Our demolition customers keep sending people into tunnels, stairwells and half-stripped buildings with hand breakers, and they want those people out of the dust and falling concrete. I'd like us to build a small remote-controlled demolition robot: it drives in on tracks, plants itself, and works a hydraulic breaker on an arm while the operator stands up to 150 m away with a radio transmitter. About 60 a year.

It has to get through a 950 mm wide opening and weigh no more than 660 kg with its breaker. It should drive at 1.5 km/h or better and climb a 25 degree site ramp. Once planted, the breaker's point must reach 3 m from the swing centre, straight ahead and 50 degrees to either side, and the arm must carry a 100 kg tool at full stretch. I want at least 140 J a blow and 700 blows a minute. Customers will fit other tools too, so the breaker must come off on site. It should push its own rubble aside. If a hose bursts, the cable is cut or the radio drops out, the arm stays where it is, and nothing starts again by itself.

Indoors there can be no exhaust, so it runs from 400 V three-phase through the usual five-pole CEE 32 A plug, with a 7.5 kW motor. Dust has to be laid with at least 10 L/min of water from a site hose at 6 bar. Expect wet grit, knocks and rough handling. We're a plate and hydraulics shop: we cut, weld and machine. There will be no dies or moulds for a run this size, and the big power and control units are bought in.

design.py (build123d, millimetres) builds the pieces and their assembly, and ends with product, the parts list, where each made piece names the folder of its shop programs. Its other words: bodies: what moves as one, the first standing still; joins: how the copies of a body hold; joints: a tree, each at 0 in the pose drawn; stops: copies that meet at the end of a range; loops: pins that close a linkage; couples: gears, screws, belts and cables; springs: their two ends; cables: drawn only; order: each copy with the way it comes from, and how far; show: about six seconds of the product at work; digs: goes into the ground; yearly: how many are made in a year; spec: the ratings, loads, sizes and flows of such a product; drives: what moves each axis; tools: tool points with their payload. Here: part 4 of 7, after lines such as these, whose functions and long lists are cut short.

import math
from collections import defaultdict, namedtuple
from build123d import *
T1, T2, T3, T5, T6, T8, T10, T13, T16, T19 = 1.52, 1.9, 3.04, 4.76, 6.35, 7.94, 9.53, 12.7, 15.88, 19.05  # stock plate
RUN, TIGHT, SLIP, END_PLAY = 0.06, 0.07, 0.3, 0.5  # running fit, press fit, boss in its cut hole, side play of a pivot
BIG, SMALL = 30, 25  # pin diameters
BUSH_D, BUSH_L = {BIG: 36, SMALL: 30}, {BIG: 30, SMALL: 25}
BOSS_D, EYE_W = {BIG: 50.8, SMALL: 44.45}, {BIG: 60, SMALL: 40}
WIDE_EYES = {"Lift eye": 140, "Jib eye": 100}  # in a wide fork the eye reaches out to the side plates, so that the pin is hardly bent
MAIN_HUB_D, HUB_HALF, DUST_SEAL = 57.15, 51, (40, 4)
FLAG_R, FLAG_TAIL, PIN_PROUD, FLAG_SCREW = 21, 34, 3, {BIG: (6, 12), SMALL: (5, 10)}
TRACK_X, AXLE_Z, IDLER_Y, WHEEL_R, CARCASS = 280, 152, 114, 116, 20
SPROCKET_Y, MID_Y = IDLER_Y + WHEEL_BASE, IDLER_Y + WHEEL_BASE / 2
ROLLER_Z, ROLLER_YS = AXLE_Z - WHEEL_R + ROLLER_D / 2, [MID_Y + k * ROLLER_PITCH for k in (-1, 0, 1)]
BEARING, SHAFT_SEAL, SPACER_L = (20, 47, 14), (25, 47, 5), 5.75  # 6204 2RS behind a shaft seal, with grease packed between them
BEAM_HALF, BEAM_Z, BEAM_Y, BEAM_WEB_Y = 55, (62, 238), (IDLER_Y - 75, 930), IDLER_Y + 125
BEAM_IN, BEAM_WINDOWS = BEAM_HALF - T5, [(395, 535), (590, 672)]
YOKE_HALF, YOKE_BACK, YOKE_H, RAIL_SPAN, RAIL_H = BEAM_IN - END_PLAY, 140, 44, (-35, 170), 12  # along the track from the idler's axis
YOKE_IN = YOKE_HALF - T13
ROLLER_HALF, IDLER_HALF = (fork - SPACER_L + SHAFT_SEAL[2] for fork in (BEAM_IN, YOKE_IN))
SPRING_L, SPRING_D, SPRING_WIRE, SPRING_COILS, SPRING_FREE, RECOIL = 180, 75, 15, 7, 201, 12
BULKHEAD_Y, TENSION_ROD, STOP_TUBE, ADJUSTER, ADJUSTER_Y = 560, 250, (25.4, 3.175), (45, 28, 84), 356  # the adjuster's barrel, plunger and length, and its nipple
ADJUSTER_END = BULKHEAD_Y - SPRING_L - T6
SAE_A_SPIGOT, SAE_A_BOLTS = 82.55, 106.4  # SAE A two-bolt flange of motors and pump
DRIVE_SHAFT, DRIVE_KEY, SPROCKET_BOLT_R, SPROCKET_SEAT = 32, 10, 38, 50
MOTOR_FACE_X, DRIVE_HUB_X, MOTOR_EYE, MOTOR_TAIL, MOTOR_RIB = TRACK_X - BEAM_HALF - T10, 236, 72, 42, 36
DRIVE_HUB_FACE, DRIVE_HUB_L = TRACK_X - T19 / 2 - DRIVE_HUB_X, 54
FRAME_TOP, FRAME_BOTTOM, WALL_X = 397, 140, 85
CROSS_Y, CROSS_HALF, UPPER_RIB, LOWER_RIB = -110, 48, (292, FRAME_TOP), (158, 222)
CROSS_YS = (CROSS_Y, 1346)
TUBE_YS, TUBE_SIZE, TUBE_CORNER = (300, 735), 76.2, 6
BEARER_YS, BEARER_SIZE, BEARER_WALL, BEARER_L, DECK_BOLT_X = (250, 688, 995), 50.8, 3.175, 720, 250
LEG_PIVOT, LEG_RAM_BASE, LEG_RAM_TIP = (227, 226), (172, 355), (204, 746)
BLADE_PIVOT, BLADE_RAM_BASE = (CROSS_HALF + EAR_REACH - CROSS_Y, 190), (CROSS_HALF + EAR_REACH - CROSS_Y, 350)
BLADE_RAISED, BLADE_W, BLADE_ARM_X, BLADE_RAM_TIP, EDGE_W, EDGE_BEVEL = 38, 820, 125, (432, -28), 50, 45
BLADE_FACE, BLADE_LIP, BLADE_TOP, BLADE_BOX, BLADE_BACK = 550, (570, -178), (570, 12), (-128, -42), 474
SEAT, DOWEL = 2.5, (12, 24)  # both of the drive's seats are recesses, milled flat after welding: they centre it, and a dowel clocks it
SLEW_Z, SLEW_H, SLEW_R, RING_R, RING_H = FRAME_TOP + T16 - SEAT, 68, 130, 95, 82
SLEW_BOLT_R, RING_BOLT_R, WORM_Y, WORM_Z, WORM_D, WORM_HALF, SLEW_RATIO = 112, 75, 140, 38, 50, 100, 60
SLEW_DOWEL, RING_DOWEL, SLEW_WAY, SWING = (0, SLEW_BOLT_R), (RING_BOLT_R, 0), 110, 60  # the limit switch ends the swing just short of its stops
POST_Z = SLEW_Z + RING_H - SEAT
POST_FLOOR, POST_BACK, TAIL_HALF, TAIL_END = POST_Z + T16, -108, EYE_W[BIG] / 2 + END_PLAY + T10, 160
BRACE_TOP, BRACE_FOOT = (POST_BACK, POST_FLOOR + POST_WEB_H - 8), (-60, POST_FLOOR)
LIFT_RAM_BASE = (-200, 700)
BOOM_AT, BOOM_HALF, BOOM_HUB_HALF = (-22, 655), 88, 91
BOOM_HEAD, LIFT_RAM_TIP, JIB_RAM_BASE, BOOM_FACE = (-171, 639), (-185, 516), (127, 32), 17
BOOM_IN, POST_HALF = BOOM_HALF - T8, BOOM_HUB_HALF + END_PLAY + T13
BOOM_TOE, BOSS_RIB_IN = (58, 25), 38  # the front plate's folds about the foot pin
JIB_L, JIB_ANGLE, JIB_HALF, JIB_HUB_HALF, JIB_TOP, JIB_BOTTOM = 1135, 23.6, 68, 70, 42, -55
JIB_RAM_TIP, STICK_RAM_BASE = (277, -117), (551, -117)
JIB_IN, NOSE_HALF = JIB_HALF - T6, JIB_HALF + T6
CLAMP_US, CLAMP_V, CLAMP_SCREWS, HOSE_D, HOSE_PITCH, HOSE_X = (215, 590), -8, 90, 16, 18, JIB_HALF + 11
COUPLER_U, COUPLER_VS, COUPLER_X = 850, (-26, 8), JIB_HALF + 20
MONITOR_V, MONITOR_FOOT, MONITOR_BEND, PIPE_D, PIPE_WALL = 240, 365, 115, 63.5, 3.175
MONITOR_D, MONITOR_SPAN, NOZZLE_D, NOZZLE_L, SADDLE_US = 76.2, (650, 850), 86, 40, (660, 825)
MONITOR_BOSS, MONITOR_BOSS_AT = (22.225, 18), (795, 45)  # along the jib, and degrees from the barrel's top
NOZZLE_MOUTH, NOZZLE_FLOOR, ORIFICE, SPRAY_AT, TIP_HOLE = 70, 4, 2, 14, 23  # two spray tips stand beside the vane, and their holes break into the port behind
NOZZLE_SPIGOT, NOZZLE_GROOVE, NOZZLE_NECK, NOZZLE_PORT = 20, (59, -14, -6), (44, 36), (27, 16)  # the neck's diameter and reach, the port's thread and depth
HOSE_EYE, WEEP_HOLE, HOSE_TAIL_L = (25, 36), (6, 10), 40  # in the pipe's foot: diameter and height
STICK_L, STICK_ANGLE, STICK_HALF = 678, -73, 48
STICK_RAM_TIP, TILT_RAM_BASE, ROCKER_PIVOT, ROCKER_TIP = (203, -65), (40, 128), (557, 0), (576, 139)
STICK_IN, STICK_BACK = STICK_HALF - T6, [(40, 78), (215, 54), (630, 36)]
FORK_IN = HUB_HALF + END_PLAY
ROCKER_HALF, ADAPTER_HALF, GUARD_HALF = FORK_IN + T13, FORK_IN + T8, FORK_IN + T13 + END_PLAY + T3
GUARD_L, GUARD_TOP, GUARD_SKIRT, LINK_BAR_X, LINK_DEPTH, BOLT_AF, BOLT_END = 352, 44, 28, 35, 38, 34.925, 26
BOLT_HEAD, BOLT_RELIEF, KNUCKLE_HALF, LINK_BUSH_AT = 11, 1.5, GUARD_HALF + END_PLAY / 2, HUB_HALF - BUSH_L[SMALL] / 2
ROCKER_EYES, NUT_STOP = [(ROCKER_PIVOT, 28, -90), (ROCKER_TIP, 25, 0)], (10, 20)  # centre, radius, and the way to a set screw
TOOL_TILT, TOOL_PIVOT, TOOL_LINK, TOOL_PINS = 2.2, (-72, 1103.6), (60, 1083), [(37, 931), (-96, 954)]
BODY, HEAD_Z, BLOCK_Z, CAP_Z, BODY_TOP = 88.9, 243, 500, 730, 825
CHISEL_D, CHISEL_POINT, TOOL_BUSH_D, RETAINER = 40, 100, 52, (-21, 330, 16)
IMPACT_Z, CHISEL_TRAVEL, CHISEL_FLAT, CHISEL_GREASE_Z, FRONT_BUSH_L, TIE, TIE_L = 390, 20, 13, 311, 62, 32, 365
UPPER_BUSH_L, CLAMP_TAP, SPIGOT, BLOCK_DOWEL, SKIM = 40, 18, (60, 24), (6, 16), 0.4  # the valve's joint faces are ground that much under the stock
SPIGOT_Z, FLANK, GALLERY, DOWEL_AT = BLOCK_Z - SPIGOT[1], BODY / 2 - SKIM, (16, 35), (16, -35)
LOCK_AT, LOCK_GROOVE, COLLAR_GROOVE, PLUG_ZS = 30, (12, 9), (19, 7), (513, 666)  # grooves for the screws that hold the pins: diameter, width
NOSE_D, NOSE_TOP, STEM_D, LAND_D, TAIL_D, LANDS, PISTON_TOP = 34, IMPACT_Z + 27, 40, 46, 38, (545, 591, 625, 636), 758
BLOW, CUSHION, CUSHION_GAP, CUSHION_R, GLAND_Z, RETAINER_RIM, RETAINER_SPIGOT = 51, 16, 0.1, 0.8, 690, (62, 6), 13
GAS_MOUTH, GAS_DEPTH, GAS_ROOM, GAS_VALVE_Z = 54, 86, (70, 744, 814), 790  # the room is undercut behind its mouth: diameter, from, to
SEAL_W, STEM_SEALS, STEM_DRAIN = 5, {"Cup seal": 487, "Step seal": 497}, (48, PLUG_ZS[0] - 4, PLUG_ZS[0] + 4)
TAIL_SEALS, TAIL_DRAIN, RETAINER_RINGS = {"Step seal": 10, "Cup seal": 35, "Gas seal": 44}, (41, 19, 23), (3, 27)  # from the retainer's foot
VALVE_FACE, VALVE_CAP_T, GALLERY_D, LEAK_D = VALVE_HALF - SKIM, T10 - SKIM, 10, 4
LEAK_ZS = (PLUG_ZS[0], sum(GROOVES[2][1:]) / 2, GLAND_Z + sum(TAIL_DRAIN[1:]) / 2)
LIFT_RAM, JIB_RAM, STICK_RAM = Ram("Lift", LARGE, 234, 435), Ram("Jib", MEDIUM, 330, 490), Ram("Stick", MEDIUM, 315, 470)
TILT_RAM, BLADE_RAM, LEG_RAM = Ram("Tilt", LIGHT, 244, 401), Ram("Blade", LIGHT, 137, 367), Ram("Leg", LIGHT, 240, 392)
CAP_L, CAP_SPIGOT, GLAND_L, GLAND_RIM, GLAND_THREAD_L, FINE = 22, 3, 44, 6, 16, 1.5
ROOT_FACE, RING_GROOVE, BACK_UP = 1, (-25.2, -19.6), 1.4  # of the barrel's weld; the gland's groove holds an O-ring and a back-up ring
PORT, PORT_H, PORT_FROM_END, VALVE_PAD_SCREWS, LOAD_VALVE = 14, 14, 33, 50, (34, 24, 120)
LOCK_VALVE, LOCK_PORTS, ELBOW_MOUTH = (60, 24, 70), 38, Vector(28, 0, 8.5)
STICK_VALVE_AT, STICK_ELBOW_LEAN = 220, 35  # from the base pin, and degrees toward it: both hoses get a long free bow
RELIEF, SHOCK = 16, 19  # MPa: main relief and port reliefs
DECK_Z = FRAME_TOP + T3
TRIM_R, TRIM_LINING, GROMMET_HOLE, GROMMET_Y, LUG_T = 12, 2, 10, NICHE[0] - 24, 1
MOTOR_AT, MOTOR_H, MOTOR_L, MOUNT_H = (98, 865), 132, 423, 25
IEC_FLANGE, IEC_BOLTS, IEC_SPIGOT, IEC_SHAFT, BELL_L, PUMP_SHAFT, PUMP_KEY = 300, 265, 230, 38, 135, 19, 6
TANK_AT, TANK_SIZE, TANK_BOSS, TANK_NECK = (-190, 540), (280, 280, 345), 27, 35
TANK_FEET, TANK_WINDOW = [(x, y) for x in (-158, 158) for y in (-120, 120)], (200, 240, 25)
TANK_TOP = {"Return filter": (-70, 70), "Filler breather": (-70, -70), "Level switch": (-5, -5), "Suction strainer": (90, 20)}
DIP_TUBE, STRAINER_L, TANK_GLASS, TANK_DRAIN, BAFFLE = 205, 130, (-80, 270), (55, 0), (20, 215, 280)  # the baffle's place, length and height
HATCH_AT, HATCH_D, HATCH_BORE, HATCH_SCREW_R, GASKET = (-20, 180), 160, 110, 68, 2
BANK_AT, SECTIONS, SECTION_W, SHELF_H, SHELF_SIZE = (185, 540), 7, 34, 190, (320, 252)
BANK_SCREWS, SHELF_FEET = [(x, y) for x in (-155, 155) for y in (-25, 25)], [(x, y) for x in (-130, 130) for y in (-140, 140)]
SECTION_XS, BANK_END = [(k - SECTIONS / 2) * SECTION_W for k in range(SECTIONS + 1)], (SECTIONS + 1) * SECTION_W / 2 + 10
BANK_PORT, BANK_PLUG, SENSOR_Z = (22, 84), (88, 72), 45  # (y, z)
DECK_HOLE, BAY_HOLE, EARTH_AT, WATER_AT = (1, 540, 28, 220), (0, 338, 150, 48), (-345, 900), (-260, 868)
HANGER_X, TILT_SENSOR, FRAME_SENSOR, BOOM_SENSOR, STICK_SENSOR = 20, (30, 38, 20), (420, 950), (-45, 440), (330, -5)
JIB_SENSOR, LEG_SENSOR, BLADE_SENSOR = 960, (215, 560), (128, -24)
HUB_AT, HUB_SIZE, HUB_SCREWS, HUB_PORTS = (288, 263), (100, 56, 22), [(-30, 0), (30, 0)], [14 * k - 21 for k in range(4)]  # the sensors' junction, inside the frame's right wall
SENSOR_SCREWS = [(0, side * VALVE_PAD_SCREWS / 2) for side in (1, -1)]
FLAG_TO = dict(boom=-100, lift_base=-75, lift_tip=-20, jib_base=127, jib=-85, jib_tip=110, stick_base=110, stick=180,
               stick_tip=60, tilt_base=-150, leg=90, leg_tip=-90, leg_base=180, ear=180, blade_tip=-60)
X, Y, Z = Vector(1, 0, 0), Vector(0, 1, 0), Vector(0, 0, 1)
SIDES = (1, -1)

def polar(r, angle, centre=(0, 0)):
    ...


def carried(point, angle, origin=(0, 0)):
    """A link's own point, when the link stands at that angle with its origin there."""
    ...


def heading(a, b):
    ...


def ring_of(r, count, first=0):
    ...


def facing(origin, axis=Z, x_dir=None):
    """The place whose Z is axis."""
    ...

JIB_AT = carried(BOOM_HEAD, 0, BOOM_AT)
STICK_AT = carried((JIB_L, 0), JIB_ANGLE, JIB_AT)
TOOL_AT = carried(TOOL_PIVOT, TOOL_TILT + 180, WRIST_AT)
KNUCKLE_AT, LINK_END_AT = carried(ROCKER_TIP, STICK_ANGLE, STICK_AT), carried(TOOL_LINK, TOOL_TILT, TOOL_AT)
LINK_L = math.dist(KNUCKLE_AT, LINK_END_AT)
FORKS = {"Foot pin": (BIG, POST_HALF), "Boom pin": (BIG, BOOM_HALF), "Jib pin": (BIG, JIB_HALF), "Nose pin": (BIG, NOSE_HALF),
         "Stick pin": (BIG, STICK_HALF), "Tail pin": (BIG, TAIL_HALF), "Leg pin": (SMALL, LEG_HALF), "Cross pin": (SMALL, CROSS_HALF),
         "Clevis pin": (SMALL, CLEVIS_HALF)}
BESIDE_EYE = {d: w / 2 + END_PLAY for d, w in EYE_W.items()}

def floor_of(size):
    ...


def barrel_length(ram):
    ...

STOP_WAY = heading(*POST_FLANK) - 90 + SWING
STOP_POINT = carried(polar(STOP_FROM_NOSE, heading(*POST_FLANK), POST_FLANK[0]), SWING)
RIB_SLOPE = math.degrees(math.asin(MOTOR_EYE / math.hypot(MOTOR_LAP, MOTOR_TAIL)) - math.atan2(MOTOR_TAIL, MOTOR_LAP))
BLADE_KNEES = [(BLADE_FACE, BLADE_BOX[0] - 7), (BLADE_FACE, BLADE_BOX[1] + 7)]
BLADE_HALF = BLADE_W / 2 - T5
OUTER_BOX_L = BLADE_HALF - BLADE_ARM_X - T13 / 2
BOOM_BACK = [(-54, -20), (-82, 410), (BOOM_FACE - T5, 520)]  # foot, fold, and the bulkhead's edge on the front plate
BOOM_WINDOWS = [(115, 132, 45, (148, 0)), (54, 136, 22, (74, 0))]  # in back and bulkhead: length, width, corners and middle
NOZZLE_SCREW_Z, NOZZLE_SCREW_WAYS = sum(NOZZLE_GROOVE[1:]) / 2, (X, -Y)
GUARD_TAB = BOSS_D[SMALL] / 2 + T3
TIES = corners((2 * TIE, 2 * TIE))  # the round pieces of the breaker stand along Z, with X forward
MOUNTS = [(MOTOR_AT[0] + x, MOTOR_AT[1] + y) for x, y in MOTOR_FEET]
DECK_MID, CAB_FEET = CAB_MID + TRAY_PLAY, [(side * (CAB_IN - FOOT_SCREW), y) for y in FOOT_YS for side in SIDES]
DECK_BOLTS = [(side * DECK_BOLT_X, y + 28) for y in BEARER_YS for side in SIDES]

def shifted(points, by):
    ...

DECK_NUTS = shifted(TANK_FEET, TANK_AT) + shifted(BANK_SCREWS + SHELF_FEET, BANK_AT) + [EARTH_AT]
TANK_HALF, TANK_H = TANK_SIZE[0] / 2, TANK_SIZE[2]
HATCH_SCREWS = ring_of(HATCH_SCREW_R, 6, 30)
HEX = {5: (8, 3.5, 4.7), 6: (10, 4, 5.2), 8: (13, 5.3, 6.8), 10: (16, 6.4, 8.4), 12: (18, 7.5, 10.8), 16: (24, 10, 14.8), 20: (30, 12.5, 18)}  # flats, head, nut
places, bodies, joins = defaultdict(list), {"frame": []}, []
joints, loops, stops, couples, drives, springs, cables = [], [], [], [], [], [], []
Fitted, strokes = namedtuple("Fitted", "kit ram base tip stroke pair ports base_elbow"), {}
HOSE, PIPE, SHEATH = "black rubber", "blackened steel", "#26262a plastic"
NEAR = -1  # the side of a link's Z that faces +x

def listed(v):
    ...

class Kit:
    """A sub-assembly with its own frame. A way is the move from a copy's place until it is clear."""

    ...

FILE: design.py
def line(d, finish, *spots, bend=5):
    """A hose or cable along straight runs between spots, each (body, point); it rounds their corners at so many diameters, or as far as the runs allow."""
    points = [point for _, point in spots]
    ways, runs = zip(*[((b - a).normalized(), (b - a).length) for a, b in zip(points, points[1:])])
    spread = [0, *[math.tan(math.radians(a.get_angle(b)) / 2) for a, b in zip(ways, ways[1:])], 0]
    through = [[spots[0][0], points[0], ways[0]]]
    for i in range(1, len(spots) - 1):
        back = spread[i] * min(bend * d, *[runs[j] / (spread[j] + spread[j + 1] + 1e-9) for j in (i - 1, i)])
        through += [[spots[i][0], points[i] - ways[i - 1] * back, ways[i - 1]], [spots[i][0], points[i] + ways[i] * back, ways[i]]]
    through.append([spots[-1][0], points[-1], ways[-1]])
    kept = [a for a, b in zip(through, through[1:]) if (a[1] - b[1]).length > 0.5] + through[-1:]
    cables.append({"d": d, "finish": finish, "through": [[body, listed(point), listed(way)] for body, point, way in kept]})


def mouth_of(body, elbow, run):
    """The mouth of an elbow, and a spot straight ahead of it."""
    return [(body, (elbow * Pos(ELBOW_MOUTH + X * k)).position) for k in (0, run)]


def link(at=(0, 0), angle=0):
    """The frame of a link in the arm's plane."""
    return Plane((0, -at[0], at[1]), x_dir=(0, -math.cos(math.radians(angle)), math.sin(math.radians(angle))), z_dir=-X).location


def flank(side, inner, thickness, at=(0, 0), angle=0):
    """The place of a plate or boss that begins at inner on that side."""
    return Pos(*at, inner if side > 0 else -inner - thickness) * Rot(0, 0, angle)


def across(at, angle=0):
    """The place of a plate that spans a link: its X runs at that angle from there, and its metal lies to the left."""
    return Pos(*at) * Rot(0, 0, angle) * Rot(-90, 0, 0)


def upright(at, angle=0):
    """The place of a piece whose Z runs at that angle from there, with its X across the link."""
    return Plane(Vector(at), x_dir=Z, z_dir=Vector(polar(1, angle))).location

def lifted(points, z):
    return [(x, y, z) for x, y in points]


def girder(kit, piece, inner, thickness, webs, second=None, closed=False):
    """Two side plates and what is welded between them; in a closed box these webs are welded to each other too."""
    first, between = kit.put(piece, flank(1, inner, thickness)), []
    for name, place in webs:
        between.append(kit.put(name, place, Z * -(2 * inner + 20), weld=[first, *between] if closed else first))
    return [first, kit.put(second or piece, flank(-1, inner, thickness), Z * -80, weld=between)], between


def bosses(kit, piece, at, inner, outer, plates):
    return [kit.put(piece, flank(side, inner, outer - inner, at), Z * side * 70, weld=plate) for side, plate in zip(SIDES, plates)]


def bushes(kit, hub, at, d, half, seal=0):
    for side in SIDES:
        kit.put("Big bush" if d == BIG else "Small bush", flank(side, half - seal - BUSH_L[d], BUSH_L[d], at), Z * side * 60, press=hub)
        if seal:
            kit.put("Dust seal", flank(side, half - seal, seal, at), Z * side * 30, press=hub)


def pin(kit, piece, at, tail, side=NEAR, body=None):
    """A flagged pin with its screw and grease nipple."""
    d, half = FORKS[piece]
    place = facing((*at, side * half), Z * side, Vector(polar(1, tail)))
    unit = Kit(f"{piece} {len(places[piece]) + 1}", body or kit.body, kit.frame * place)
    shank = unit.put(piece)
    unit.put("Big flag" if d == BIG else "Small flag", way=Z * 30, weld=shank)
    unit.screw("Grease nipple", [(0, 0, T5 + PIN_PROUD)], Z)
    kit.take(unit, Z * side * (2 * half + 10))
    kit.within(unit.frame, unit.body).screw("Cap screw M{}x{}".format(*FLAG_SCREW[d]), [(FLAG_TAIL, 0, T5)], Z, 15)


def pivot_bolt(kit, piece, at, half, body):
    kit.put(piece, facing((*at, NEAR * half), Z * NEAR), Z * NEAR * (2 * half + 40), body)
    kit.screw("Lock nut M20", [(*at, -NEAR * half)], Z * -NEAR, body=body)


def tilt_sensor(kit, place):
    seat = kit.within(kit.frame * place)
    seat.put("Tilt sensor", way=Z * 30)
    seat.screw("Cap screw M6x12", lifted(SENSOR_SCREWS, 5), Z)
    return seat


def turned(point, angle, pivot):
    return polar(math.dist(pivot, point), heading(pivot, point) + angle, pivot)


def knee(pivot, drawn, anchor, moved, length):
    """Where the end of a crank lies when a bar of that length ties it to an anchor that has moved; it stays on the side where it is drawn."""
    r, span = math.dist(pivot, drawn), math.dist(pivot, moved)
    bent = math.degrees(math.acos((r * r + span * span - length * length) / (2 * r * span)))
    return polar(r, heading(pivot, moved) + math.copysign(bent, swept(pivot, anchor, drawn)), pivot)


def swept(pivot, a, b):
    return (heading(pivot, b) - heading(pivot, a) + 180) % 360 - 180


def cylinder(kit, name, ram, base, tip, on, moves, way, ports, valve, base_eye=None, tip_eye=None):
    """Builds a cylinder between two points of the kit's plane. ports: their angles about its axis, from the kit's Z.
    valve: its angle and its distance from the base pin; a counterbalance valve has the turn of its two elbows too, a lock valve has none."""
    size, family, length = ram.size, ram.size.name.title(), math.dist(base, tip)
    frame, out = kit.frame * upright(base, heading(base, tip)), length - ram.shut
    mouth, floor, prefix = floor_of(size) - CAP_SPIGOT + barrel_length(ram), floor_of(size) + out, "Big" if size.pin == BIG else "Small"
    case, plunger = Kit(name + " cylinder", name + " barrel", frame), Kit(name + " plunger", name + " rod", frame)
    base_port, rod_port = (Rot(0, 0, angle) for angle in ports)
    eyes = [(case, base_eye or prefix + " eye", facing((0, 0, 0), X, -Z), -Z), (plunger, tip_eye or prefix + " eye", facing((0, 0, length), X, Z), Z)]
    valve_angle, valve_at, *turns = valve
    valve_piece, (_, valve_h, valve_l) = ("Load valve", LOAD_VALVE) if turns else ("Lock valve", LOCK_VALVE)

    tube = case.put(ram.name + " barrel", Pos(0, 0, floor_of(size) - CAP_SPIGOT) * rod_port)
    cap = case.put(family + " cap", base_port, Z * -30, weld=tube)
    port = rod_port * facing((size.tube / 2, 0, mouth - PORT_FROM_END), X, -Z)
    case.put("Port boss", port, Vector(polar(30, ports[1])), weld=tube)
    seat, outward = Rot(0, 0, valve_angle) * facing((size.tube / 2, 0, valve_at), X, Y), Vector(polar(40, valve_angle))
    case.put("Valve pad", seat, outward, weld=tube)
    stem = plunger.put(ram.name + " rod", Pos(0, 0, floor))
    for (part, piece, place, away), root in zip(eyes, (cap, stem)):
        holder = part.put(piece, place, away * 30, weld=root)
        if piece in WIDE_EYES:
            bushes(part.within(frame * place), holder, (0, 0), BIG, WIDE_EYES[piece] / 2)
        else:
            part.put(prefix + " eye bush", place * Pos(0, 0, -EYE_W[size.pin] / 2), X * 70, press=holder)
    head = Kit(name + " gland", case.body, frame * Pos(0, 0, mouth))
    guide = head.put(family + " gland")
    head.put(f"Rod seal {size.rod}", Pos(0, 0, -12.5), "opened")
    head.put(f"Wiper {size.rod}", Pos(0, 0, -0.7), "opened")
    head.put(f"Back-up ring {size.bore}", Pos(0, 0, RING_GROOVE[1] - BACK_UP), "opened")
    head.put(f"O-ring {size.gland_ring}x3", Pos(0, 0, (sum(RING_GROOVE) - BACK_UP) / 2), "opened")
    plunger.take(head, Z * -(mouth - floor + 20))
    plunger.put(f"O-ring {size.piston_ring}x2", Pos(0, 0, floor + size.piston_l - 1.5), "opened")
    slug = plunger.put(family + " piston", Pos(0, 0, floor), Z * -40)
    plunger.put(f"Piston seal {size.bore}", Pos(0, 0, floor + size.piston_l / 2 - 2.5), "opened")
    case.take(plunger, Z * (mouth - floor + 20))
    elbows = [base_port * facing((size.tube / 2, 0, size.neck + CAP_L / 2), X, Z), port * Pos(0, 0, PORT_H + 3)]
    for place, angle in zip(elbows, ports):
        case.put("Elbow", place, Vector(polar(20, angle)))
    on_valve = case.within(frame * seat * Pos(0, 0, T8))
    on_valve.put(valve_piece, way=Z * 40)
    on_valve.screw("Cap screw M6x25", [(0, side * VALVE_PAD_SCREWS / 2, valve_h - 6) for side in SIDES], Z)
    inlets = [Pos(0, -side * (valve_l / 2 - 12), valve_h) * Rot(0, 0, turn) for side, turn in zip(SIDES, turns)]
    for place in inlets:
        on_valve.put("Elbow", place, Z * 40)
    inlets = inlets or [Pos(side * LOCK_PORTS / 2, -valve_l / 2, valve_h / 2) * Rot(0, 0, -90) * Pos(-ELBOW_MOUTH) for side in SIDES]
    for side, elbow, angle in zip(SIDES, elbows, ports):  # steel pipes join the valve to the ports
        ends = [on_valve.spot(0, -side * (valve_l / 2 + run), 12 if turns else 11 - 6.5 * side) for run in (0, 12 if turns else 5)]
        halfway = [case.spot(*polar(size.tube / 2 + 22, (angle + valve_angle) / 2), valve_at - side * (valve_l / 2 + 30))] * (angle != valve_angle)
        line(6, PIPE, *ends, *halfway, *mouth_of(case.body, frame * elbow, 12 if turns else 5)[::-1])
    kit.take(case, way)

    kit.hinge(name + " trunnion", on, case.body, base)
    case.slide(name + " stroke", case.body, plunger.body, (0, 0, mouth), Z, {round(-out, 3): [slug, cap], round(ram.stroke - out, 3): [slug, guide]})
    loops.append({"between": [plunger.body, moves], "at": kit.point(tip), "axis": listed(kit.way(Z))})
    return Fitted(case, ram, base, tip, name + " stroke", [tube, slug], [on_valve.frame * place for place in inlets], frame * elbows[0])


def axis_of(kit, name, on, pivot, fitted, speed, sense=1, pulls=False, linkage=None):
    """A hinge that a cylinder works, from stroke end to stroke end. The cylinder is rated at the relief pressure on the side that bears the load.
    linkage: the rocker's pivot and the link's far pin, where the rod works through them."""
    ram, base, tip, crank = fitted.ram, fitted.base, fitted.tip, linkage[0] if linkage else pivot

    def angle_at(length):
        eye_at = knee(crank, tip, base, base, length)
        return swept(pivot, linkage[1], knee(pivot, linkage[1], tip, eye_at, LINK_L)) if linkage else swept(pivot, tip, eye_at)

    def stroke_at(angle):
        eye_at = knee(crank, tip, linkage[1], turned(linkage[1], angle, pivot), LINK_L) if linkage else turned(tip, sense * angle, pivot)
        return {fitted.stroke: round(math.dist(base, eye_at) - math.dist(base, tip), 1)}

    area, strokes[name] = math.pi / 4 * (ram.size.bore ** 2 - pulls * ram.size.rod ** 2), stroke_at
    kit.hinge(name, on, name, pivot, Z * sense, range=sorted(round(sense * angle_at(ram.shut + out), 1) for out in (0, ram.stroke)))
    drives.append({"joint": fitted.stroke, "by": fitted.pair, "rated": round(area * RELIEF, -2), "peak": round(area * SHOCK, -2), "speed": speed, "brake": True})


robot = Kit("robot", "frame")
side_view, mid_plane = robot.within(Plane.YZ.location), robot.within(link())

# Welded frame
walls = [side_view.put("Frame wall", Pos(0, 0, WALL_X))]
tubes = [side_view.put("Cross tube", Pos(y, FRAME_BOTTOM + TUBE_SIZE / 2), Z * -160, weld=walls) for y in TUBE_YS]
walls.append(side_view.put("Frame wall", flank(-1, WALL_X, T5), Z * -160, weld=tubes))
for y in BEARER_YS:
    robot.put("Deck bearer", facing((0, y, FRAME_TOP), -X, Y), Z * 60, weld=walls)
cross_plates, leg_hubs = [], {}
for y, out in zip(CROSS_YS, SIDES):
    member = robot.within(Plane((0, y, 0), x_dir=X, z_dir=-Y).location)
    inner = member.put("Cross plate", flank(-out, CROSS_HALF - T6, T6), Z * out * 100, weld=walls)
    for side in SIDES:
        leg_hubs[y, side] = member.put("Leg hub", Pos(side * LEG_PIVOT[0], LEG_PIVOT[1]) * Rot(0, 0, 180), Z * out * 120, weld=inner)
        member.put("Cross boss", flank(-out, BESIDE_EYE[SMALL], CROSS_HALF - BESIDE_EYE[SMALL], (side * LEG_RAM_BASE[0], LEG_RAM_BASE[1])), Z * out * 60, weld=inner)
    ribs = [side_view.put(piece, Pos(y, 0, x) * flank(side, BESIDE_EYE[SMALL] + (T10 - T5) / 2, T5), X * -100, weld=inner)
            for piece, x in (("Upper rib", 0), ("Lower rib", BLADE_ARM_X), ("Lower rib", -BLADE_ARM_X)) for side in SIDES if out > 0]
    outer = member.put("Cross plate", flank(out, CROSS_HALF - T6, T6), Z * out * 100, weld=[leg_hubs[y, side] for side in SIDES] + ribs)
    for side in SIDES:
        member.put("Cross boss", flank(out, BESIDE_EYE[SMALL], CROSS_HALF - BESIDE_EYE[SMALL], (side * LEG_RAM_BASE[0], LEG_RAM_BASE[1])), Z * out * 60, weld=outer)
    cross_plates.append([inner, outer])
slew_pad = robot.put("Slew pad", Pos(0, 0, FRAME_TOP), Z * 40, weld=walls + cross_plates[0])
swing_stops = {}
for side in SIDES:
    away = Vector(side * math.cos(math.radians(STOP_WAY)), math.sin(math.radians(STOP_WAY)))
    place = facing((side * STOP_POINT[0], STOP_POINT[1]), away.cross(Z), away) * Pos(0, 0, -T10 / 2)
    swing_stops[side] = robot.put("Swing stop", place, away * 100, weld=[cross_plates[0][0], slew_pad])
cross_cap = robot.put("Cross cap", Pos(0, CROSS_YS[1], FRAME_TOP), Z * 40, weld=cross_plates[1])
side_view.put("Cable arm", Pos(0, 0, -T10 / 2), X * 120, weld=[cross_cap, cross_plates[1][1]])
for at, x in ((BLADE_RAM_BASE, 0), (BLADE_PIVOT, BLADE_ARM_X), (BLADE_PIVOT, -BLADE_ARM_X)):
    for side in SIDES:
        mid_plane.put("Clevis ear", Pos(0, 0, x) * flank(side, BESIDE_EYE[SMALL], T10, at), X * 40, weld=cross_plates[0][1])
beams, bulkheads = {}, {}
for side in SIDES:
    beam = Kit(f"beam {side}", "frame", Plane.YZ.offset(side * TRACK_X).location)
    webs = [("Beam top", across((0, BEAM_Z[1] - T5))), *[("Bulkhead", facing((y, AXLE_Z, 0), X, -Z)) for y in (BULKHEAD_Y, BEAM_Y[1] - 2 * T10)]]
    first, second = ("Beam side", "Inner beam side")[::side]
    beams[side], (_, bulkheads[side], _) = girder(beam, first, BEAM_IN, T5, webs, second)
    for end, plate in zip(SIDES, beams[side]):
        for up in SIDES:
            beam.put("Guide rail", flank(end, BEAM_IN - T10, T10, (IDLER_Y, AXLE_Z + up * (YOKE_H + END_PLAY + RAIL_H) / 2)), X * -260, weld=plate)
    motor_plate = beam.put("Motor plate", flank(-side, BEAM_HALF, T10, (SPROCKET_Y, AXLE_Z)), Z * -side * 30, weld=beams[side][side > 0])
    for up in SIDES:
        edge = Pos(SPROCKET_Y, AXLE_Z, -side * (BEAM_HALF + T10)) * Rot(0, 0, up * RIB_SLOPE) * Pos(0, up * (MOTOR_EYE - 4 - T6 / 2))
        beam.put("Motor rib", edge * Rot(-90 * side, 0, 0) * Pos(0, 0, -T6 / 2), Z * -side * 30, weld=motor_plate)
    joins.extend([beams[side][side > 0], tube, "weld"] for tube in tubes)
    robot.take(beam, X * side * 100)
sensor_hub = robot.within(facing((-WALL_X, *HUB_AT), X))
robot.step([sensor_hub.copy("Sensor hub", Location())], [X * 30, Y * 150, Z * 200])
sensor_hub.screw("Cap screw M6x12", lifted(HUB_SCREWS, -T5), -Z)


# Running gear
def wheel(name, frame, parts, half, axle_piece, carrier):
    """A wheel on two ball bearings and a fixed axle; the fork holds spacers and inner rings against the axle's shoulders."""
    unit = Kit(name, name, frame)
    hub = unit.put(parts[0])
    rim = unit.put(parts[1], Pos(0, 0, -T19 / 2), Z * 60, weld=hub) if parts[1:] else hub
    shaft = unit.put(axle_piece, way=Z * 110, body=carrier)
    for side in SIDES:
        seat_end = half - SHAFT_SEAL[2]
        place = flank(side, seat_end - BEARING[2], BEARING[2])
        unit.step([unit.copy("Outer ring", place, press=hub), unit.copy("Inner ring", place, carrier, press=shaft)], Z * side * 40)
        unit.put("Axle spacer", flank(side, seat_end, SPACER_L), Z * side * 20, carrier)
        unit.put("Shaft seal", flank(side, seat_end, SHAFT_SEAL[2]), Z * side * 20, press=hub)
    unit.hinge(name, carrier, name, (0, 0))
    return unit, rim


HANDS = {1: "left", -1: "right"}
tracks = {}
for side, hand in HANDS.items():
    unit = robot.within(Plane.YZ.offset(side * TRACK_X).location)
    yoke = Kit(f"{hand} tensioner", f"{hand} yoke", unit.frame * Pos(IDLER_Y, AXLE_Z))
    fork = yoke.put("Yoke back", facing((YOKE_BACK - T6, 0, 0), X, -Z))
    for end in SIDES:
        yoke.put("Yoke arm", facing((0, 0, end * YOKE_IN), Z * end), Z * end * 30, weld=fork)
    idler, idler_rim = wheel(f"{hand} idler", yoke.frame, ["Idler hub", "Idler wheel"], IDLER_HALF, "Idler axle", yoke.body)
    yoke.take(idler, X * -160)
    for end in SIDES:
        yoke.screw("Countersunk screw M10x25", [(0, 0, end * YOKE_HALF)], Z * end)
    tail, seat_at = ADJUSTER_END - IDLER_Y, BULKHEAD_Y - IDLER_Y - SPRING_L
    yoke.step([yoke.copy("Adjuster plunger", facing((YOKE_BACK + T6, 0, 0), X)), yoke.copy("Adjuster barrel", facing((tail - ADJUSTER[2], 0, 0), X, Z * side))], X * 30)
    yoke.screw(f"Stud M16x{TENSION_ROD}", [(tail - 15 + TENSION_ROD, 0, 0)], X, 30)
    buffer = Kit(f"{hand} spring seat", yoke.body, yoke.frame * facing((tail, 0, 0), X))
    seat = buffer.put("Spring seat")
    stop_tube = buffer.put("Stop tube", Pos(0, 0, T6), Z * 20, weld=seat)
    yoke.take(buffer, X * TENSION_ROD)
    coil = yoke.screw("Recoil spring", [(seat_at, 0, 0)], X, TENSION_ROD)[0]
    springs.append({"copy": coil, "from": [yoke.body, yoke.point(seat_at, 0)], "to": ["frame", yoke.point(seat_at + SPRING_L, 0)]})
    unit.take(yoke, X * -580)
    stop_nut = unit.screw("Lock nut M16", [(BULKHEAD_Y + T10, AXLE_Z, 0)], X, 48, body=yoke.body)[0]  # with the spring still free, the stud stands 18 mm out of the bulkhead for it
    yoke.slide(f"{hand} recoil", "frame", yoke.body, (0, 0), X, {0: [stop_nut, bulkheads[side]], RECOIL: [stop_tube, bulkheads[side]]})

    for k, y in enumerate(ROLLER_YS, 1):
        unit.take(wheel(f"{hand} roller {k}", unit.frame * Pos(y, ROLLER_Z), ["Bottom roller"], ROLLER_HALF, "Roller axle", "frame")[0], Y * -100)
        for end in SIDES:
            unit.screw("Bolt M10x20", [(y, ROLLER_Z, end * BEAM_HALF)], Z * end, 25)

    drive = robot.within(facing((side * MOTOR_FACE_X, SPROCKET_Y, AXLE_Z), X * side, Y * side), f"{hand} sprocket")
    motor = drive.step([drive.copy("Travel motor", Location(), "frame"), drive.copy("Travel shaft", Location())], [Z * -78, X * side * 40, Y * -260])
    for x, y in ring_of(SAE_A_BOLTS / 2, 2):
        drive.put("Cap screw M12x45", facing((x, y, -15), -Z), [Z * -47, X * x, Z * -30, Y * -200], "frame")
    drive.screw("Lock nut M12", lifted(ring_of(SAE_A_BOLTS / 2, 2), T10), Z, body="frame")
    hub_at = DRIVE_HUB_X - MOTOR_FACE_X
    drive.put("Drive hub", Pos(0, 0, hub_at), Z * 70)
    sprocket = drive.put("Sprocket", Pos(0, 0, hub_at + DRIVE_HUB_FACE) * Rot(0, 0, 90 - 90 * side), Z * 70)
    drive.screw("Cap screw M10x30", lifted(ring_of(SPROCKET_BOLT_R, 4, 45), hub_at + DRIVE_HUB_FACE + T19), Z)
    drive.screw("End washer", [(0, 0, hub_at + DRIVE_HUB_L)], Z)
    drive.screw("Bolt M10x25", [(0, 0, hub_at + DRIVE_HUB_L + T6)], Z)
    tracks[hand] = unit.put("Rubber track", Pos(IDLER_Y, AXLE_Z), "opened")  # it is endless, and is levered on with the grease let out of the adjuster
    unit.hinge(f"{hand} track", "frame", drive.body, (SPROCKET_Y, AXLE_Z))
    couples.append({"follows": f"{hand} idler", "drive": f"{hand} track", "between": [idler_rim, sprocket], "belt": tracks[hand]})
    drives.append({"joint": f"{hand} track", "by": motor, "rated": 590, "peak": 700, "speed": 260, "brake": True})  # a slope of 30 degrees asks 235 N m of each brake

# Blade
blade = Kit("blade", "blade", link(BLADE_PIVOT, BLADE_RAISED))
board = blade.put("Mouldboard")
box, push_arms = blade.put("Blade box", way=X * -80, weld=board), {}
lip_angle = heading(BLADE_LIP, BLADE_KNEES[0])
edge = blade.put("Cutting edge", Plane(Vector(polar(T5, lip_angle + 90, polar(-14, lip_angle, BLADE_LIP))), x_dir=Z, z_dir=Vector(polar(1, lip_angle + 90))).location,
                 Vector(polar(40, lip_angle + 90)), weld=board)
for side in SIDES:
    blade.put("Blade ear", flank(side, BESIDE_EYE[SMALL], T10), X * -90, weld=[box, board])
    arm = push_arms[side] = blade.put("Push arm", Pos(0, 0, side * BLADE_ARM_X - T13 / 2), Z * side * 40, weld=[board, box])
    outer_box = blade.put("Outer box", Pos(0, 0, side * (BLADE_HALF - OUTER_BOX_L / 2)), Z * side * 300, weld=[board, arm])
    blade.put("Blade end", flank(side, BLADE_HALF, T5), Z * side * 30, weld=[board, outer_box])
    seat = Pos(0, 0, side * BLADE_ARM_X - EYE_W[SMALL] / 2)
    blade.put("Small eye bush", seat, Z * side * 50, press=blade.put("Push arm hub", seat, Z * side * 50, weld=arm))
on_push_arm = facing((*BLADE_SENSOR, BLADE_ARM_X - T13 / 2), -Z, Vector(BLADE_SENSOR).normalized())
blade.put("Black sensor pad", on_push_arm, Z * -20, weld=push_arms[1])
blade_sensor = tilt_sensor(blade, on_push_arm * Pos(0, 0, T8))
blade_tip = carried(BLADE_RAM_TIP, BLADE_RAISED, BLADE_PIVOT)
blade_ram = cylinder(mid_plane, "blade", BLADE_RAM, BLADE_RAM_BASE, blade_tip, "frame", "blade", X * 100, (90, 90), (90, 132))
pin(mid_plane, "Clevis pin", BLADE_RAM_BASE, FLAG_TO["ear"])
mid_plane.take(blade, Vector(polar(150, 10)))
for side in SIDES:
    pin(robot.within(link() * Pos(0, 0, side * BLADE_ARM_X)), "Clevis pin", BLADE_PIVOT, FLAG_TO["ear"], side)
pin(robot.within(blade.frame, "blade"), "Clevis pin", BLADE_RAM_TIP, FLAG_TO["blade_tip"])
axis_of(mid_plane, "blade", "frame", BLADE_PIVOT, blade_ram, 40)

# Power unit, built on its deck
pack = Kit("power unit", "frame")
pack.screw("Clinch nut M6", lifted(DECK_NUTS, FRAME_TOP), -Z, press=pack.put("Deck", Pos(0, DECK_MID, FRAME_TOP)))
pack.put("Deck grommet", Pos(*DECK_HOLE[:2], FRAME_TOP), "opened")
pack.put("Bay grommet", Pos(*BAY_HOLE[:2], FRAME_TOP), "opened")
pack.screw("Motor mount", lifted(MOUNTS, DECK_Z), Z)
pack.screw("Lock nut M10", lifted(MOUNTS, FRAME_TOP), -Z)
pump_set = Kit("pump set", "frame", facing((*MOTOR_AT, DECK_Z + MOUNT_H + MOTOR_H), X, Y))
motor = pump_set.step([pump_set.copy("Motor", Location()), pump_set.copy("Motor shaft", Location(), "pump shaft")], Z)
pump_set.put("Coupling", way=Z * 60, body="pump shaft")
pump_set.put("Bell housing", way=Z * 140)
for x, y in ring_of(IEC_BOLTS / 2, 4, 45):
    pump_set.put("Bolt M12x30", facing((x, y, -14), -Z), [Z * -32, Vector(x, y) * 0.6])
pump_place = facing((0, 0, BELL_L), -Z, X)
pump_set.step([pump_set.copy("Pump", pump_place * Rot(0, 0, 180)), pump_set.copy("Pump shaft", pump_place, "pump shaft")], Z * 60)
pump_set.screw("Cap screw M10x25", lifted(ring_of(SAE_A_BOLTS / 2, 2), BELL_L + 12), Z, 30)
pump_set.hinge("pump", "frame", "pump shaft", (0, 0, 0))
drives.append({"joint": "pump", "by": motor, "rated": 49, "peak": 110, "speed": 8700})
pack.take(pump_set, Z * 100)
for x, y in MOUNTS:
    pack.put("Lock nut M10", Pos(x, y, DECK_Z + MOUNT_H + 14), [Z * 15, Y * (y - MOTOR_AT[1]) * 0.4, Z * 320])

tank = Kit("tank", "frame", Pos(*TANK_AT, DECK_Z))
tank_floor = tank.put("Tank floor")
tank_front = tank.put("Tank front", way=Z * 30, weld=tank_floor)
tank_back = tank.put("Tank back", way=Z * 350, weld=[tank_floor, tank_front])
tank.put("Tank baffle", facing((BAFFLE[0], TANK_HALF - T2, T3), X), Z * 350, weld=[tank_floor, tank_back])
tank_lid = tank.put("Tank lid", Pos(0, 0, TANK_H - T2), Z * 30, weld=[tank_front, tank_back])
openings = {**{name: ((*at, TANK_H), Z, tank_lid) for name, at in TANK_TOP.items()}, "Sight glass": ((-TANK_HALF, *TANK_GLASS), -X, tank_front),
            "Drain plug": ((*TANK_DRAIN, 0), -Z, tank_floor)}
for seat, axis, wall in openings.values():
    tank.screw("Tank boss", [seat], axis, weld=wall)
hatch = tank.within(tank.frame * facing((-TANK_HALF, *HATCH_AT), -X))  # the tank is cleaned out through it after welding, and at each change of oil
hatch.put("Hatch ring", way=Z * 30, weld=tank_front)
for name, (seat, axis, _) in openings.items():
    tank.screw(name, [Vector(seat) + axis * 12], axis, DIP_TUBE + STRAINER_L + 10)
hatch.put("Hatch gasket", Pos(0, 0, T8), Z * 30)
hatch.put("Hatch cover", Pos(0, 0, T8 + 0.8 * GASKET), Z * 30)
hatch.screw("Cap screw M6x12", lifted(HATCH_SCREWS, T8 + 0.8 * GASKET + T3), Z)
pack.take(tank, Z * 400)
pack.screw("Cap screw M6x12", lifted(shifted(TANK_FEET, TANK_AT), DECK_Z + T3), Z)
for z in (DECK_Z, DECK_Z + SHELF_H):
    if z > DECK_Z:
        shelf = Kit("shelf", "frame", Pos(*BANK_AT, DECK_Z))
        shelf.screw("Clinch nut M6", lifted(BANK_SCREWS, SHELF_H - T3), -Z, press=shelf.put("Valve shelf"))
        pack.take(shelf, Z * 250)
        pack.screw("Cap screw M6x12", lifted(shifted(SHELF_FEET, BANK_AT), DECK_Z + T3), Z)
    pack.put("Valve bank", Pos(*BANK_AT, z), Z * 150)
    pack.screw("Cap screw M6x25", lifted(shifted(BANK_SCREWS, BANK_AT), z + 14), Z)
    pack.screw("Pressure sensor", [(BANK_AT[0] + BANK_END, BANK_AT[1], z + SENSOR_Z)], X, 12)
pack.screw("Earth lug", [(*EARTH_AT, DECK_Z)], Z)
pack.screw("Cap screw M6x10", [(*EARTH_AT, DECK_Z + LUG_T)], Z)
robot.take(pack, Z * 400)
robot.screw("Cap screw M8x20", lifted(DECK_BOLTS, DECK_Z), Z, 22)
for x, y in DECK_BOLTS:
    robot.put("Lock nut M8", facing((x, y, FRAME_TOP - BEARER_WALL), -Z), [Z * -16, X * x])  # from the side, over the track

# Slew drive
gear = robot.within(Pos(0, 0, SLEW_Z))
worm_frame = facing((WORM_HALF + 12, WORM_Y, WORM_Z), -X, Y)
DOWEL_PIN = "Dowel {}x{}".format(*DOWEL)
gear.screw(DOWEL_PIN, [(*SLEW_DOWEL, -DOWEL[1] / 2)], Z, press=slew_pad)
slew = gear.step([gear.copy("Slew housing", Location()), gear.copy("Slew ring", Location(), "post"), gear.copy("Slew worm", worm_frame, "worm")], Z * 100)
gear.screw("Cap screw M12x30", lifted(ring_of(SLEW_BOLT_R, 6), SEAT - T16), -Z)
swing_motor = gear.step([gear.copy("Swing motor", worm_frame), gear.copy("Swing shaft", worm_frame, "worm")], X * 70)
gear.within(gear.frame * worm_frame).screw("Cap screw M10x25", lifted(ring_of(SAE_A_BOLTS / 2, 2), -14), -Z)
robot.hinge("swing", "frame", "post", (0, 0, POST_Z), range=[-SWING, SWING])
gear.hinge("worm", "frame", "worm", (0, WORM_Y, WORM_Z), X)
couples.append({"follows": "worm", "drive": "swing", "ratio": SLEW_RATIO, "between": [slew[2], slew[1]], "unit": True})
drives.append({"joint": "swing", "by": swing_motor, "rated": 1500, "peak": 2100, "speed": 20, "brake": True})  # the worm locks itself, and there is no other brake

# Post
post = Kit("post", "post", link())
foot = post.within(Location()).put("Post base", Pos(0, 0, POST_Z))
for side in SIDES:
    tail = post.put("Post tail", flank(-side, TAIL_HALF - T10, T10), Y * 60, weld=foot)
    web = post.within(Location()).put("Post web", facing((0, -POST_BACK + T10 * (side > 0), POST_FLOOR), Y * -side, X * side), Z * 100, weld=[foot, tail])
    brace = post.put("Post brace", Pos(0, 0, (TAIL_HALF + POST_HALF - T13) * (side < 0)) * across(BRACE_TOP, heading(BRACE_TOP, BRACE_FOOT)), Y * 100, weld=[foot, tail, web])
    post.put("Post cheek", flank(-side, POST_HALF - T13, T13), Y * 60, weld=[foot, web, brace])
post.within(Location()).screw(DOWEL_PIN, [(*RING_DOWEL, POST_Z + SEAT + DOWEL[1] / 2)], -Z, press=foot)
robot.take(post, Z * 60)
stops.extend({"joint": "swing", "at": side * SWING, "between": [foot, stop]} for side, stop in swing_stops.items())
robot.screw("Cap screw M12x35", lifted(ring_of(RING_BOLT_R, 6, 30), POST_FLOOR), Z, body="post")  # class 12.9, tightened to 110 N m

# Arm
boom = Kit("boom", "boom", link(BOOM_AT))
plates, (front, _) = girder(boom, "Boom side", BOOM_IN, T8, [("Boom front", Location()), ("Boom back", Location())], closed=True)
hub = boom.put("Boom hub", way=Z * 200, weld=plates)
for side, boss_copy in zip(SIDES, bosses(boom, "Boom boss", JIB_RAM_BASE, BESIDE_EYE[BIG], BOOM_HALF, plates)):
    boom.put("Boss rib", flank(side, BOSS_RIB_IN, T8), Y * -90, weld=[boss_copy, front])
bosses(boom, "Short boss", LIFT_RAM_TIP, WIDE_EYES["Lift eye"] / 2 + END_PLAY, BOOM_HALF, plates)
bosses(boom, "Short boss", BOOM_HEAD, JIB_HUB_HALF + END_PLAY, BOOM_HALF, plates)
boom.put("Sensor pad", Pos(*BOOM_SENSOR, BOOM_HALF), Z * 20, weld=plates[0])
bushes(boom, hub, (0, 0), BIG, BOOM_HUB_HALF, DUST_SEAL[1])
boom.put("Boom grommet", across(BOOM_BACK[1], heading(*BOOM_BACK[1:])) * Pos(*BOOM_WINDOWS[1][3]), "opened")
boom_sensor = tilt_sensor(boom, Pos(*BOOM_SENSOR, BOOM_HALF + T8))
lift_tip = carried(LIFT_RAM_TIP, 0, BOOM_AT)
lift_ram = cylinder(mid_plane, "lift", LIFT_RAM, LIFT_RAM_BASE, lift_tip, "post", "boom", Y * 100, (-90, -90), (-90, 190, -105, -70), tip_eye="Lift eye")
pin(mid_plane, "Tail pin", LIFT_RAM_BASE, FLAG_TO["lift_base"], body="post")
mid_plane.take(boom, Vector(polar(400, 15)))
pin(mid_plane, "Foot pin", BOOM_AT, FLAG_TO["boom"], body="post")
on_boom = robot.within(boom.frame, "boom")
pin(on_boom, "Boom pin", LIFT_RAM_TIP, FLAG_TO["lift_tip"])
axis_of(mid_plane, "boom", "post", BOOM_AT, lift_ram, 45, pulls=True)

jib = Kit("jib", "jib", link(JIB_AT, JIB_ANGLE))
plates, (top, _) = girder(jib, "Jib side", JIB_IN, T6, [("Jib top", across((0, JIB_TOP - T5))), ("Jib bottom", Location())], closed=True)
hub = jib.put("Jib hub", way=Z * 160, weld=plates)
for at in (JIB_RAM_TIP, STICK_RAM_BASE):
    bosses(jib, "Short boss", at, WIDE_EYES["Jib eye"] / 2 + END_PLAY, JIB_HALF, plates)
doublers = [jib.put("Nose plate", flank(side, JIB_HALF, T6, (JIB_L, 0)), Z * side * 30, weld=plate) for side, plate in zip(SIDES, plates)]
bosses(jib, "Nose boss", (JIB_L, 0), FORK_IN, NOSE_HALF, doublers)
for side, plate in zip(SIDES, plates):
    jib.put("Coupler lug", facing((COUPLER_U - T10 * (side < 0), 0, side * JIB_HALF), X * -side, Z * side), Z * side * 30, weld=plate)
saddles = [jib.put("Saddle", facing((u, JIB_TOP, 0), X, -Z), Y * 40, weld=top) for u in SADDLE_US]
for side in SIDES:
    jib.put("Saddle gusset", flank(side, 40, T5, (SADDLE_US[0], JIB_TOP)), Y * 40, weld=[top, saddles[0]])
monitor = Kit("monitor", "jib", jib.frame)
pipe = monitor.put("Monitor pipe", Pos(MONITOR_FOOT, JIB_TOP), weld=top)
muzzle = monitor.put("Monitor barrel", upright((MONITOR_SPAN[0], MONITOR_V)), X * 30, weld=[pipe, *saddles])
aslant = Y.rotate(Axis.X, -MONITOR_BOSS_AT[1])
monitor.screw("Monitor boss", [Vector(MONITOR_BOSS_AT[0], MONITOR_V) + aslant * MONITOR_D / 2], aslant, weld=muzzle)
jib.take(monitor, Y * 100)
jib.put("Sensor pad", across((JIB_SENSOR, JIB_TOP)), Y * 20, weld=top)
jib.put("Pipe grommet", Pos(MONITOR_FOOT, JIB_TOP + HOSE_EYE[1]), "opened")
spray = Kit("nozzle", "jib", jib.frame * upright((MONITOR_SPAN[1], MONITOR_V)))
nozzle = spray.put("Nozzle")
spray.put("Nozzle vane", facing((0, T5 / 2, NOZZLE_L - 14), -Y, X), Z * 40, weld=nozzle)
spray.screw("Spray tip", [(0, side * SPRAY_AT, NOZZLE_FLOOR) for side in SIDES], Z, 50)
spray.screw("Hose tail", [(0, 0, -NOZZLE_NECK[1])], -Z)

jib.take(spray, X * 100)
for way in NOZZLE_SCREW_WAYS:
    jib.within(spray.frame).screw("Set screw M6x8", [way * (NOZZLE_GROOVE[0] / 2 + 8) + Z * NOZZLE_SCREW_Z], way, 15)
jib_sensor = tilt_sensor(jib, across((JIB_SENSOR, JIB_TOP + T8)))
bushes(jib, hub, (0, 0), BIG, JIB_HUB_HALF, DUST_SEAL[1])
for side in SIDES:
    jib.screw("Coupler", [(COUPLER_U, v, side * COUPLER_X) for v in COUPLER_VS], X, 60)
    for u in CLAMP_US:
        jib.put("Hose clamp", facing((u, CLAMP_V, side * JIB_HALF), Z * side), Z * side * 40)
        jib.screw("Bolt M6x30", [(u, CLAMP_V + k * CLAMP_SCREWS / 2, side * (JIB_HALF + 24)) for k in SIDES], Z * side)
jib_base, jib_tip = carried(JIB_RAM_BASE, 0, BOOM_AT), carried(JIB_RAM_TIP, JIB_ANGLE, JIB_AT)
jib_ram = cylinder(mid_plane, "jib", JIB_RAM, jib_base, jib_tip, "boom", "jib", X * 100, (0, 0), (90, 201, 0, 0), tip_eye="Jib eye")
pin(on_boom, "Boom pin", JIB_RAM_BASE, FLAG_TO["jib_base"])
mid_plane.take(jib, Y * 300)
on_jib = robot.within(jib.frame, "jib")
pin(on_boom, "Boom pin", BOOM_HEAD, FLAG_TO["jib"])
pin(on_jib, "Jib pin", JIB_RAM_TIP, FLAG_TO["jib_tip"])
axis_of(mid_plane, "jib", "boom", JIB_AT, jib_ram, 95)  # 67 degrees, all that a cylinder between these ears can give

stick = Kit("stick", "stick", link(STICK_AT, STICK_ANGLE))
plates, (back, _) = girder(stick, "Stick side", STICK_IN, T6, [("Stick back", Location()), ("Stick belly", Location())], closed=True)
hub = stick.put("Stick hub", way=Z * 130, weld=plates)
nipples = {ROCKER_PIVOT: -90, (STICK_L, 0): -45}
tool_hubs = {at: stick.put("Hub", Pos(*at) * Rot(0, 0, angle - 90), Z * 130, weld=plates) for at, angle in nipples.items()}
bosses(stick, "Short boss", STICK_RAM_TIP, BESIDE_EYE[BIG], STICK_HALF, plates)
for side in SIDES:
    stick.put("Tilt ear", flank(side, BESIDE_EYE[SMALL], T10), Y * 80, weld=[back, hub])
stick.put("Sensor pad", Pos(*STICK_SENSOR, STICK_HALF), Z * 20, weld=plates[0])
bushes(stick, hub, (0, 0), BIG, HUB_HALF, DUST_SEAL[1])
stick_sensor = tilt_sensor(stick, Pos(*STICK_SENSOR, STICK_HALF + T8))
for at, tool_hub in tool_hubs.items():
    bushes(stick, tool_hub, at, SMALL, HUB_HALF)
    stick.screw("Grease nipple", [polar(BOSS_D[SMALL] / 2, nipples[at], at)], Vector(polar(1, nipples[at])))
tilt_ram = cylinder(stick, "tilt", TILT_RAM, TILT_RAM_BASE, ROCKER_TIP, "stick", "rocker", Y * 100, (0, 0), (0, 190, -90, 90), tip_eye="Knuckle eye")
pin(stick, "Clevis pin", TILT_RAM_BASE, FLAG_TO["tilt_base"])
stick_base, stick_tip = carried(STICK_RAM_BASE, JIB_ANGLE, JIB_AT), carried(STICK_RAM_TIP, STICK_ANGLE, STICK_AT)
stick_ram = cylinder(mid_plane, "stick", STICK_RAM, stick_base, stick_tip, "jib", "stick", Vector(polar(100, heading(stick_base, stick_tip))), (180, 180),
                     (180, STICK_VALVE_AT, 180, -STICK_ELBOW_LEAN), base_eye="Jib eye")
pin(on_jib, "Jib pin", STICK_RAM_BASE, FLAG_TO["stick_base"])
mid_plane.take(stick, X * 300)
on_stick = robot.within(stick.frame, "stick")
pin(on_jib, "Nose pin", (JIB_L, 0), FLAG_TO["stick"])
pin(on_stick, "Stick pin", STICK_RAM_TIP, FLAG_TO["stick_tip"], -NEAR)
axis_of(mid_plane, "stick", "jib", STICK_AT, stick_ram, 80)

# Tool linkage
coupler = Kit("link", "link", link(KNUCKLE_AT, heading(KNUCKLE_AT, LINK_END_AT)))
hub = coupler.put("Hub", Pos(LINK_L, 0) * Rot(0, 0, 45))
bars = [coupler.put("Link bar", flank(side, LINK_BAR_X, T13), X * -40, weld=hub) for side in SIDES]
coupler.put("Link web", across((0, 6)), Y * 40, weld=bars)
for side, boss_copy in zip(SIDES, bosses(coupler, "Link boss", (0, 0), BESIDE_EYE[SMALL], HUB_HALF, bars)):
    coupler.put("Small bush", flank(side, HUB_HALF - BUSH_L[SMALL], BUSH_L[SMALL]), Z * side * 40, press=boss_copy)
bushes(coupler, hub, (LINK_L, 0), SMALL, HUB_HALF)
coupler.screw("Grease nipple", [polar(BOSS_D[SMALL] / 2, 135, (LINK_L, 0))], Vector(polar(1, 135)))
for side in SIDES:
    on_stick.put("Rocker", flank(side, FORK_IN, T13), Z * side * 40, "rocker")
pivot_bolt(on_stick, "Rocker bolt", ROCKER_PIVOT, ROCKER_HALF, "rocker")
on_stick.take(coupler, Y * 100)
on_rod = robot.within(stick.frame * Pos(*ROCKER_TIP) * Rot(0, 0, heading(TILT_RAM_BASE, ROCKER_TIP)), "tilt rod")
on_rod.put("Cylinder guard", way=Y * 100)
on_rod.screw("Button screw M5x8", [(GUARD_TAB, 0, 0)], X, 12)
pivot_bolt(on_rod, "Knuckle bolt", (0, 0), KNUCKLE_HALF, "rocker")
for side, end in ((NEAR, BOLT_HEAD), (-NEAR, BOLT_END)):
    on_rod.screw("Grease nipple", [(0, 0, side * (KNUCKLE_HALF + end))], Z * side, body="rocker")
for centre, _, angle in ROCKER_EYES:
    seats = [(*polar((SMALL - RUN) / 2 + 12, angle, centre), side * (FORK_IN + T13 / 2)) for side in SIDES]
    on_stick.screw("Set screw M6x12", seats, Vector(polar(1, angle)), 20, body="rocker")

tool = Kit("adapter", "tool", link(TOOL_AT, TOOL_TILT))
plates, _ = girder(tool, "Adapter side", FORK_IN, T8, [("Adapter web", Location())])
for at in (TOOL_PIVOT, TOOL_LINK):
    tool.put("Nut stop", flank(-NEAR, ADAPTER_HALF, T5, polar(HEX[20][0] / 2 + SLIP + NUT_STOP[0] / 2, -90, at), 90), Z * -NEAR * 20, weld=plates[0])
mid_plane.take(tool, Y * -100)
on_tool = robot.within(tool.frame, "tool")
for at in (TOOL_PIVOT, TOOL_LINK):
    pivot_bolt(on_tool, "Adapter bolt", at, ADAPTER_HALF, "tool")
# The stroke ends short of the linkage's dead centre: fully curled, the cylinder's lever is 33 mm, and its pull gives 750 N m against the rated load's 510
axis_of(on_stick, "tool", "stick", (STICK_L, 0), tilt_ram, 50, pulls=True,
        linkage=(ROCKER_PIVOT, carried(shifted([LINK_END_AT], (-STICK_AT[0], -STICK_AT[1]))[0], -STICK_ANGLE)))
on_stick.hinge("rocker", "stick", "rocker", ROCKER_PIVOT)
on_stick.hinge("link", "rocker", "link", ROCKER_TIP)
loops.append({"between": ["link", "tool"], "at": on_tool.point(TOOL_LINK), "axis": listed(on_tool.way(Z))})

# Breaker
hammer = Kit("hammer", "tool", tool.frame * Rot(-90, 0, 0))
front_head = hammer.put("Front head")
hammer.put("Front bush", Pos(0, 0, HEAD_Z), Z * -80, press=front_head)
hammer.put("Upper bush", Pos(0, 0, IMPACT_Z - UPPER_BUSH_L), Z * 170, press=front_head)
thrust_bush = hammer.put("Thrust bush", Pos(0, 0, IMPACT_Z), Z * 120, press=front_head)
chisel = hammer.put("Chisel", way=Z * -260, body="chisel")
retainer = hammer.put("Retaining pin", facing((RETAINER[0], 0, RETAINER[1]), Y), Y * 100)
hammer.screw("Set screw M8x12", [(RETAINER[0] - LOCK_GROOVE[0] / 2 - 12, LOCK_AT, RETAINER[1])], -X)
hammer.screw("Grease nipple", [(-BODY / 2, 0, CHISEL_GREASE_Z)], -X)
barrel_unit = Kit("breaker barrel", "tool", hammer.frame)
cylinder_block = barrel_unit.put("Breaker cylinder")
for z, out in ((BLOCK_Z, -Z), (CAP_Z, Z)):
    barrel_unit.screw(f"Expander plug {GALLERY_D}", [(*GALLERY, z)], out, press=cylinder_block)
    barrel_unit.screw("Spring pin {}x{}".format(*BLOCK_DOWEL), [Vector(*DOWEL_AT, z) - out * BLOCK_DOWEL[1] / 2], out, press=cylinder_block)
barrel_unit.screw(f"Expander plug {LEAK_D}", [(GALLERY[0], BODY / 2, z) for z in LEAK_ZS], Y, press=cylinder_block)
for kind, z in STEM_SEALS.items():
    barrel_unit.put(f"{kind} {STEM_D}", Pos(0, 0, z + 0.5), "opened")
barrel_unit.put(f"Wiper {STEM_D}", facing((0, 0, SPIGOT_Z + 6.7), -Z), "opened")
hammer.take(barrel_unit, Z * 40)
striker = hammer.put("Breaker piston", Pos(0, 0, -CUSHION), Z * 360, "piston")
seals = Kit("retainer", "tool", hammer.frame * Pos(0, 0, GLAND_Z))
seal_retainer = seals.put("Seal retainer")
for kind, z in TAIL_SEALS.items():
    seals.put(f"{kind} {TAIL_D}", Pos(0, 0, z + 0.5), "opened")
for z in RETAINER_RINGS:
    seals.put("O-ring 47x3", Pos(0, 0, z + 2), "opened")
hammer.take(seals, Z * 80)
hammer.screw(f"Stud M10x{TIE_L}", lifted(TIES, BLOCK_Z - 22 + TIE_L), Z, 380)
hammer.put(f"O-ring {GAS_MOUTH}x2.5", Pos(0, 0, CAP_Z + 0.95), Z * 130)
hammer.put("Back head", way=Z * 130)
hammer.screw("Tie nut", lifted(TIES, BODY_TOP), Z)
hammer.screw("Gas valve", [(-BODY / 2, 0, GAS_VALVE_Z)], -X)
hammer.screw("Taper plug", [(BODY / 2, 0, z) for z in PLUG_ZS], X)
valve = Kit("control valve", "tool", hammer.frame * Pos(-FLANK - VALVE_FACE, 0) * Rot(0, 0, 90))
valve_block = valve.put("Valve block")
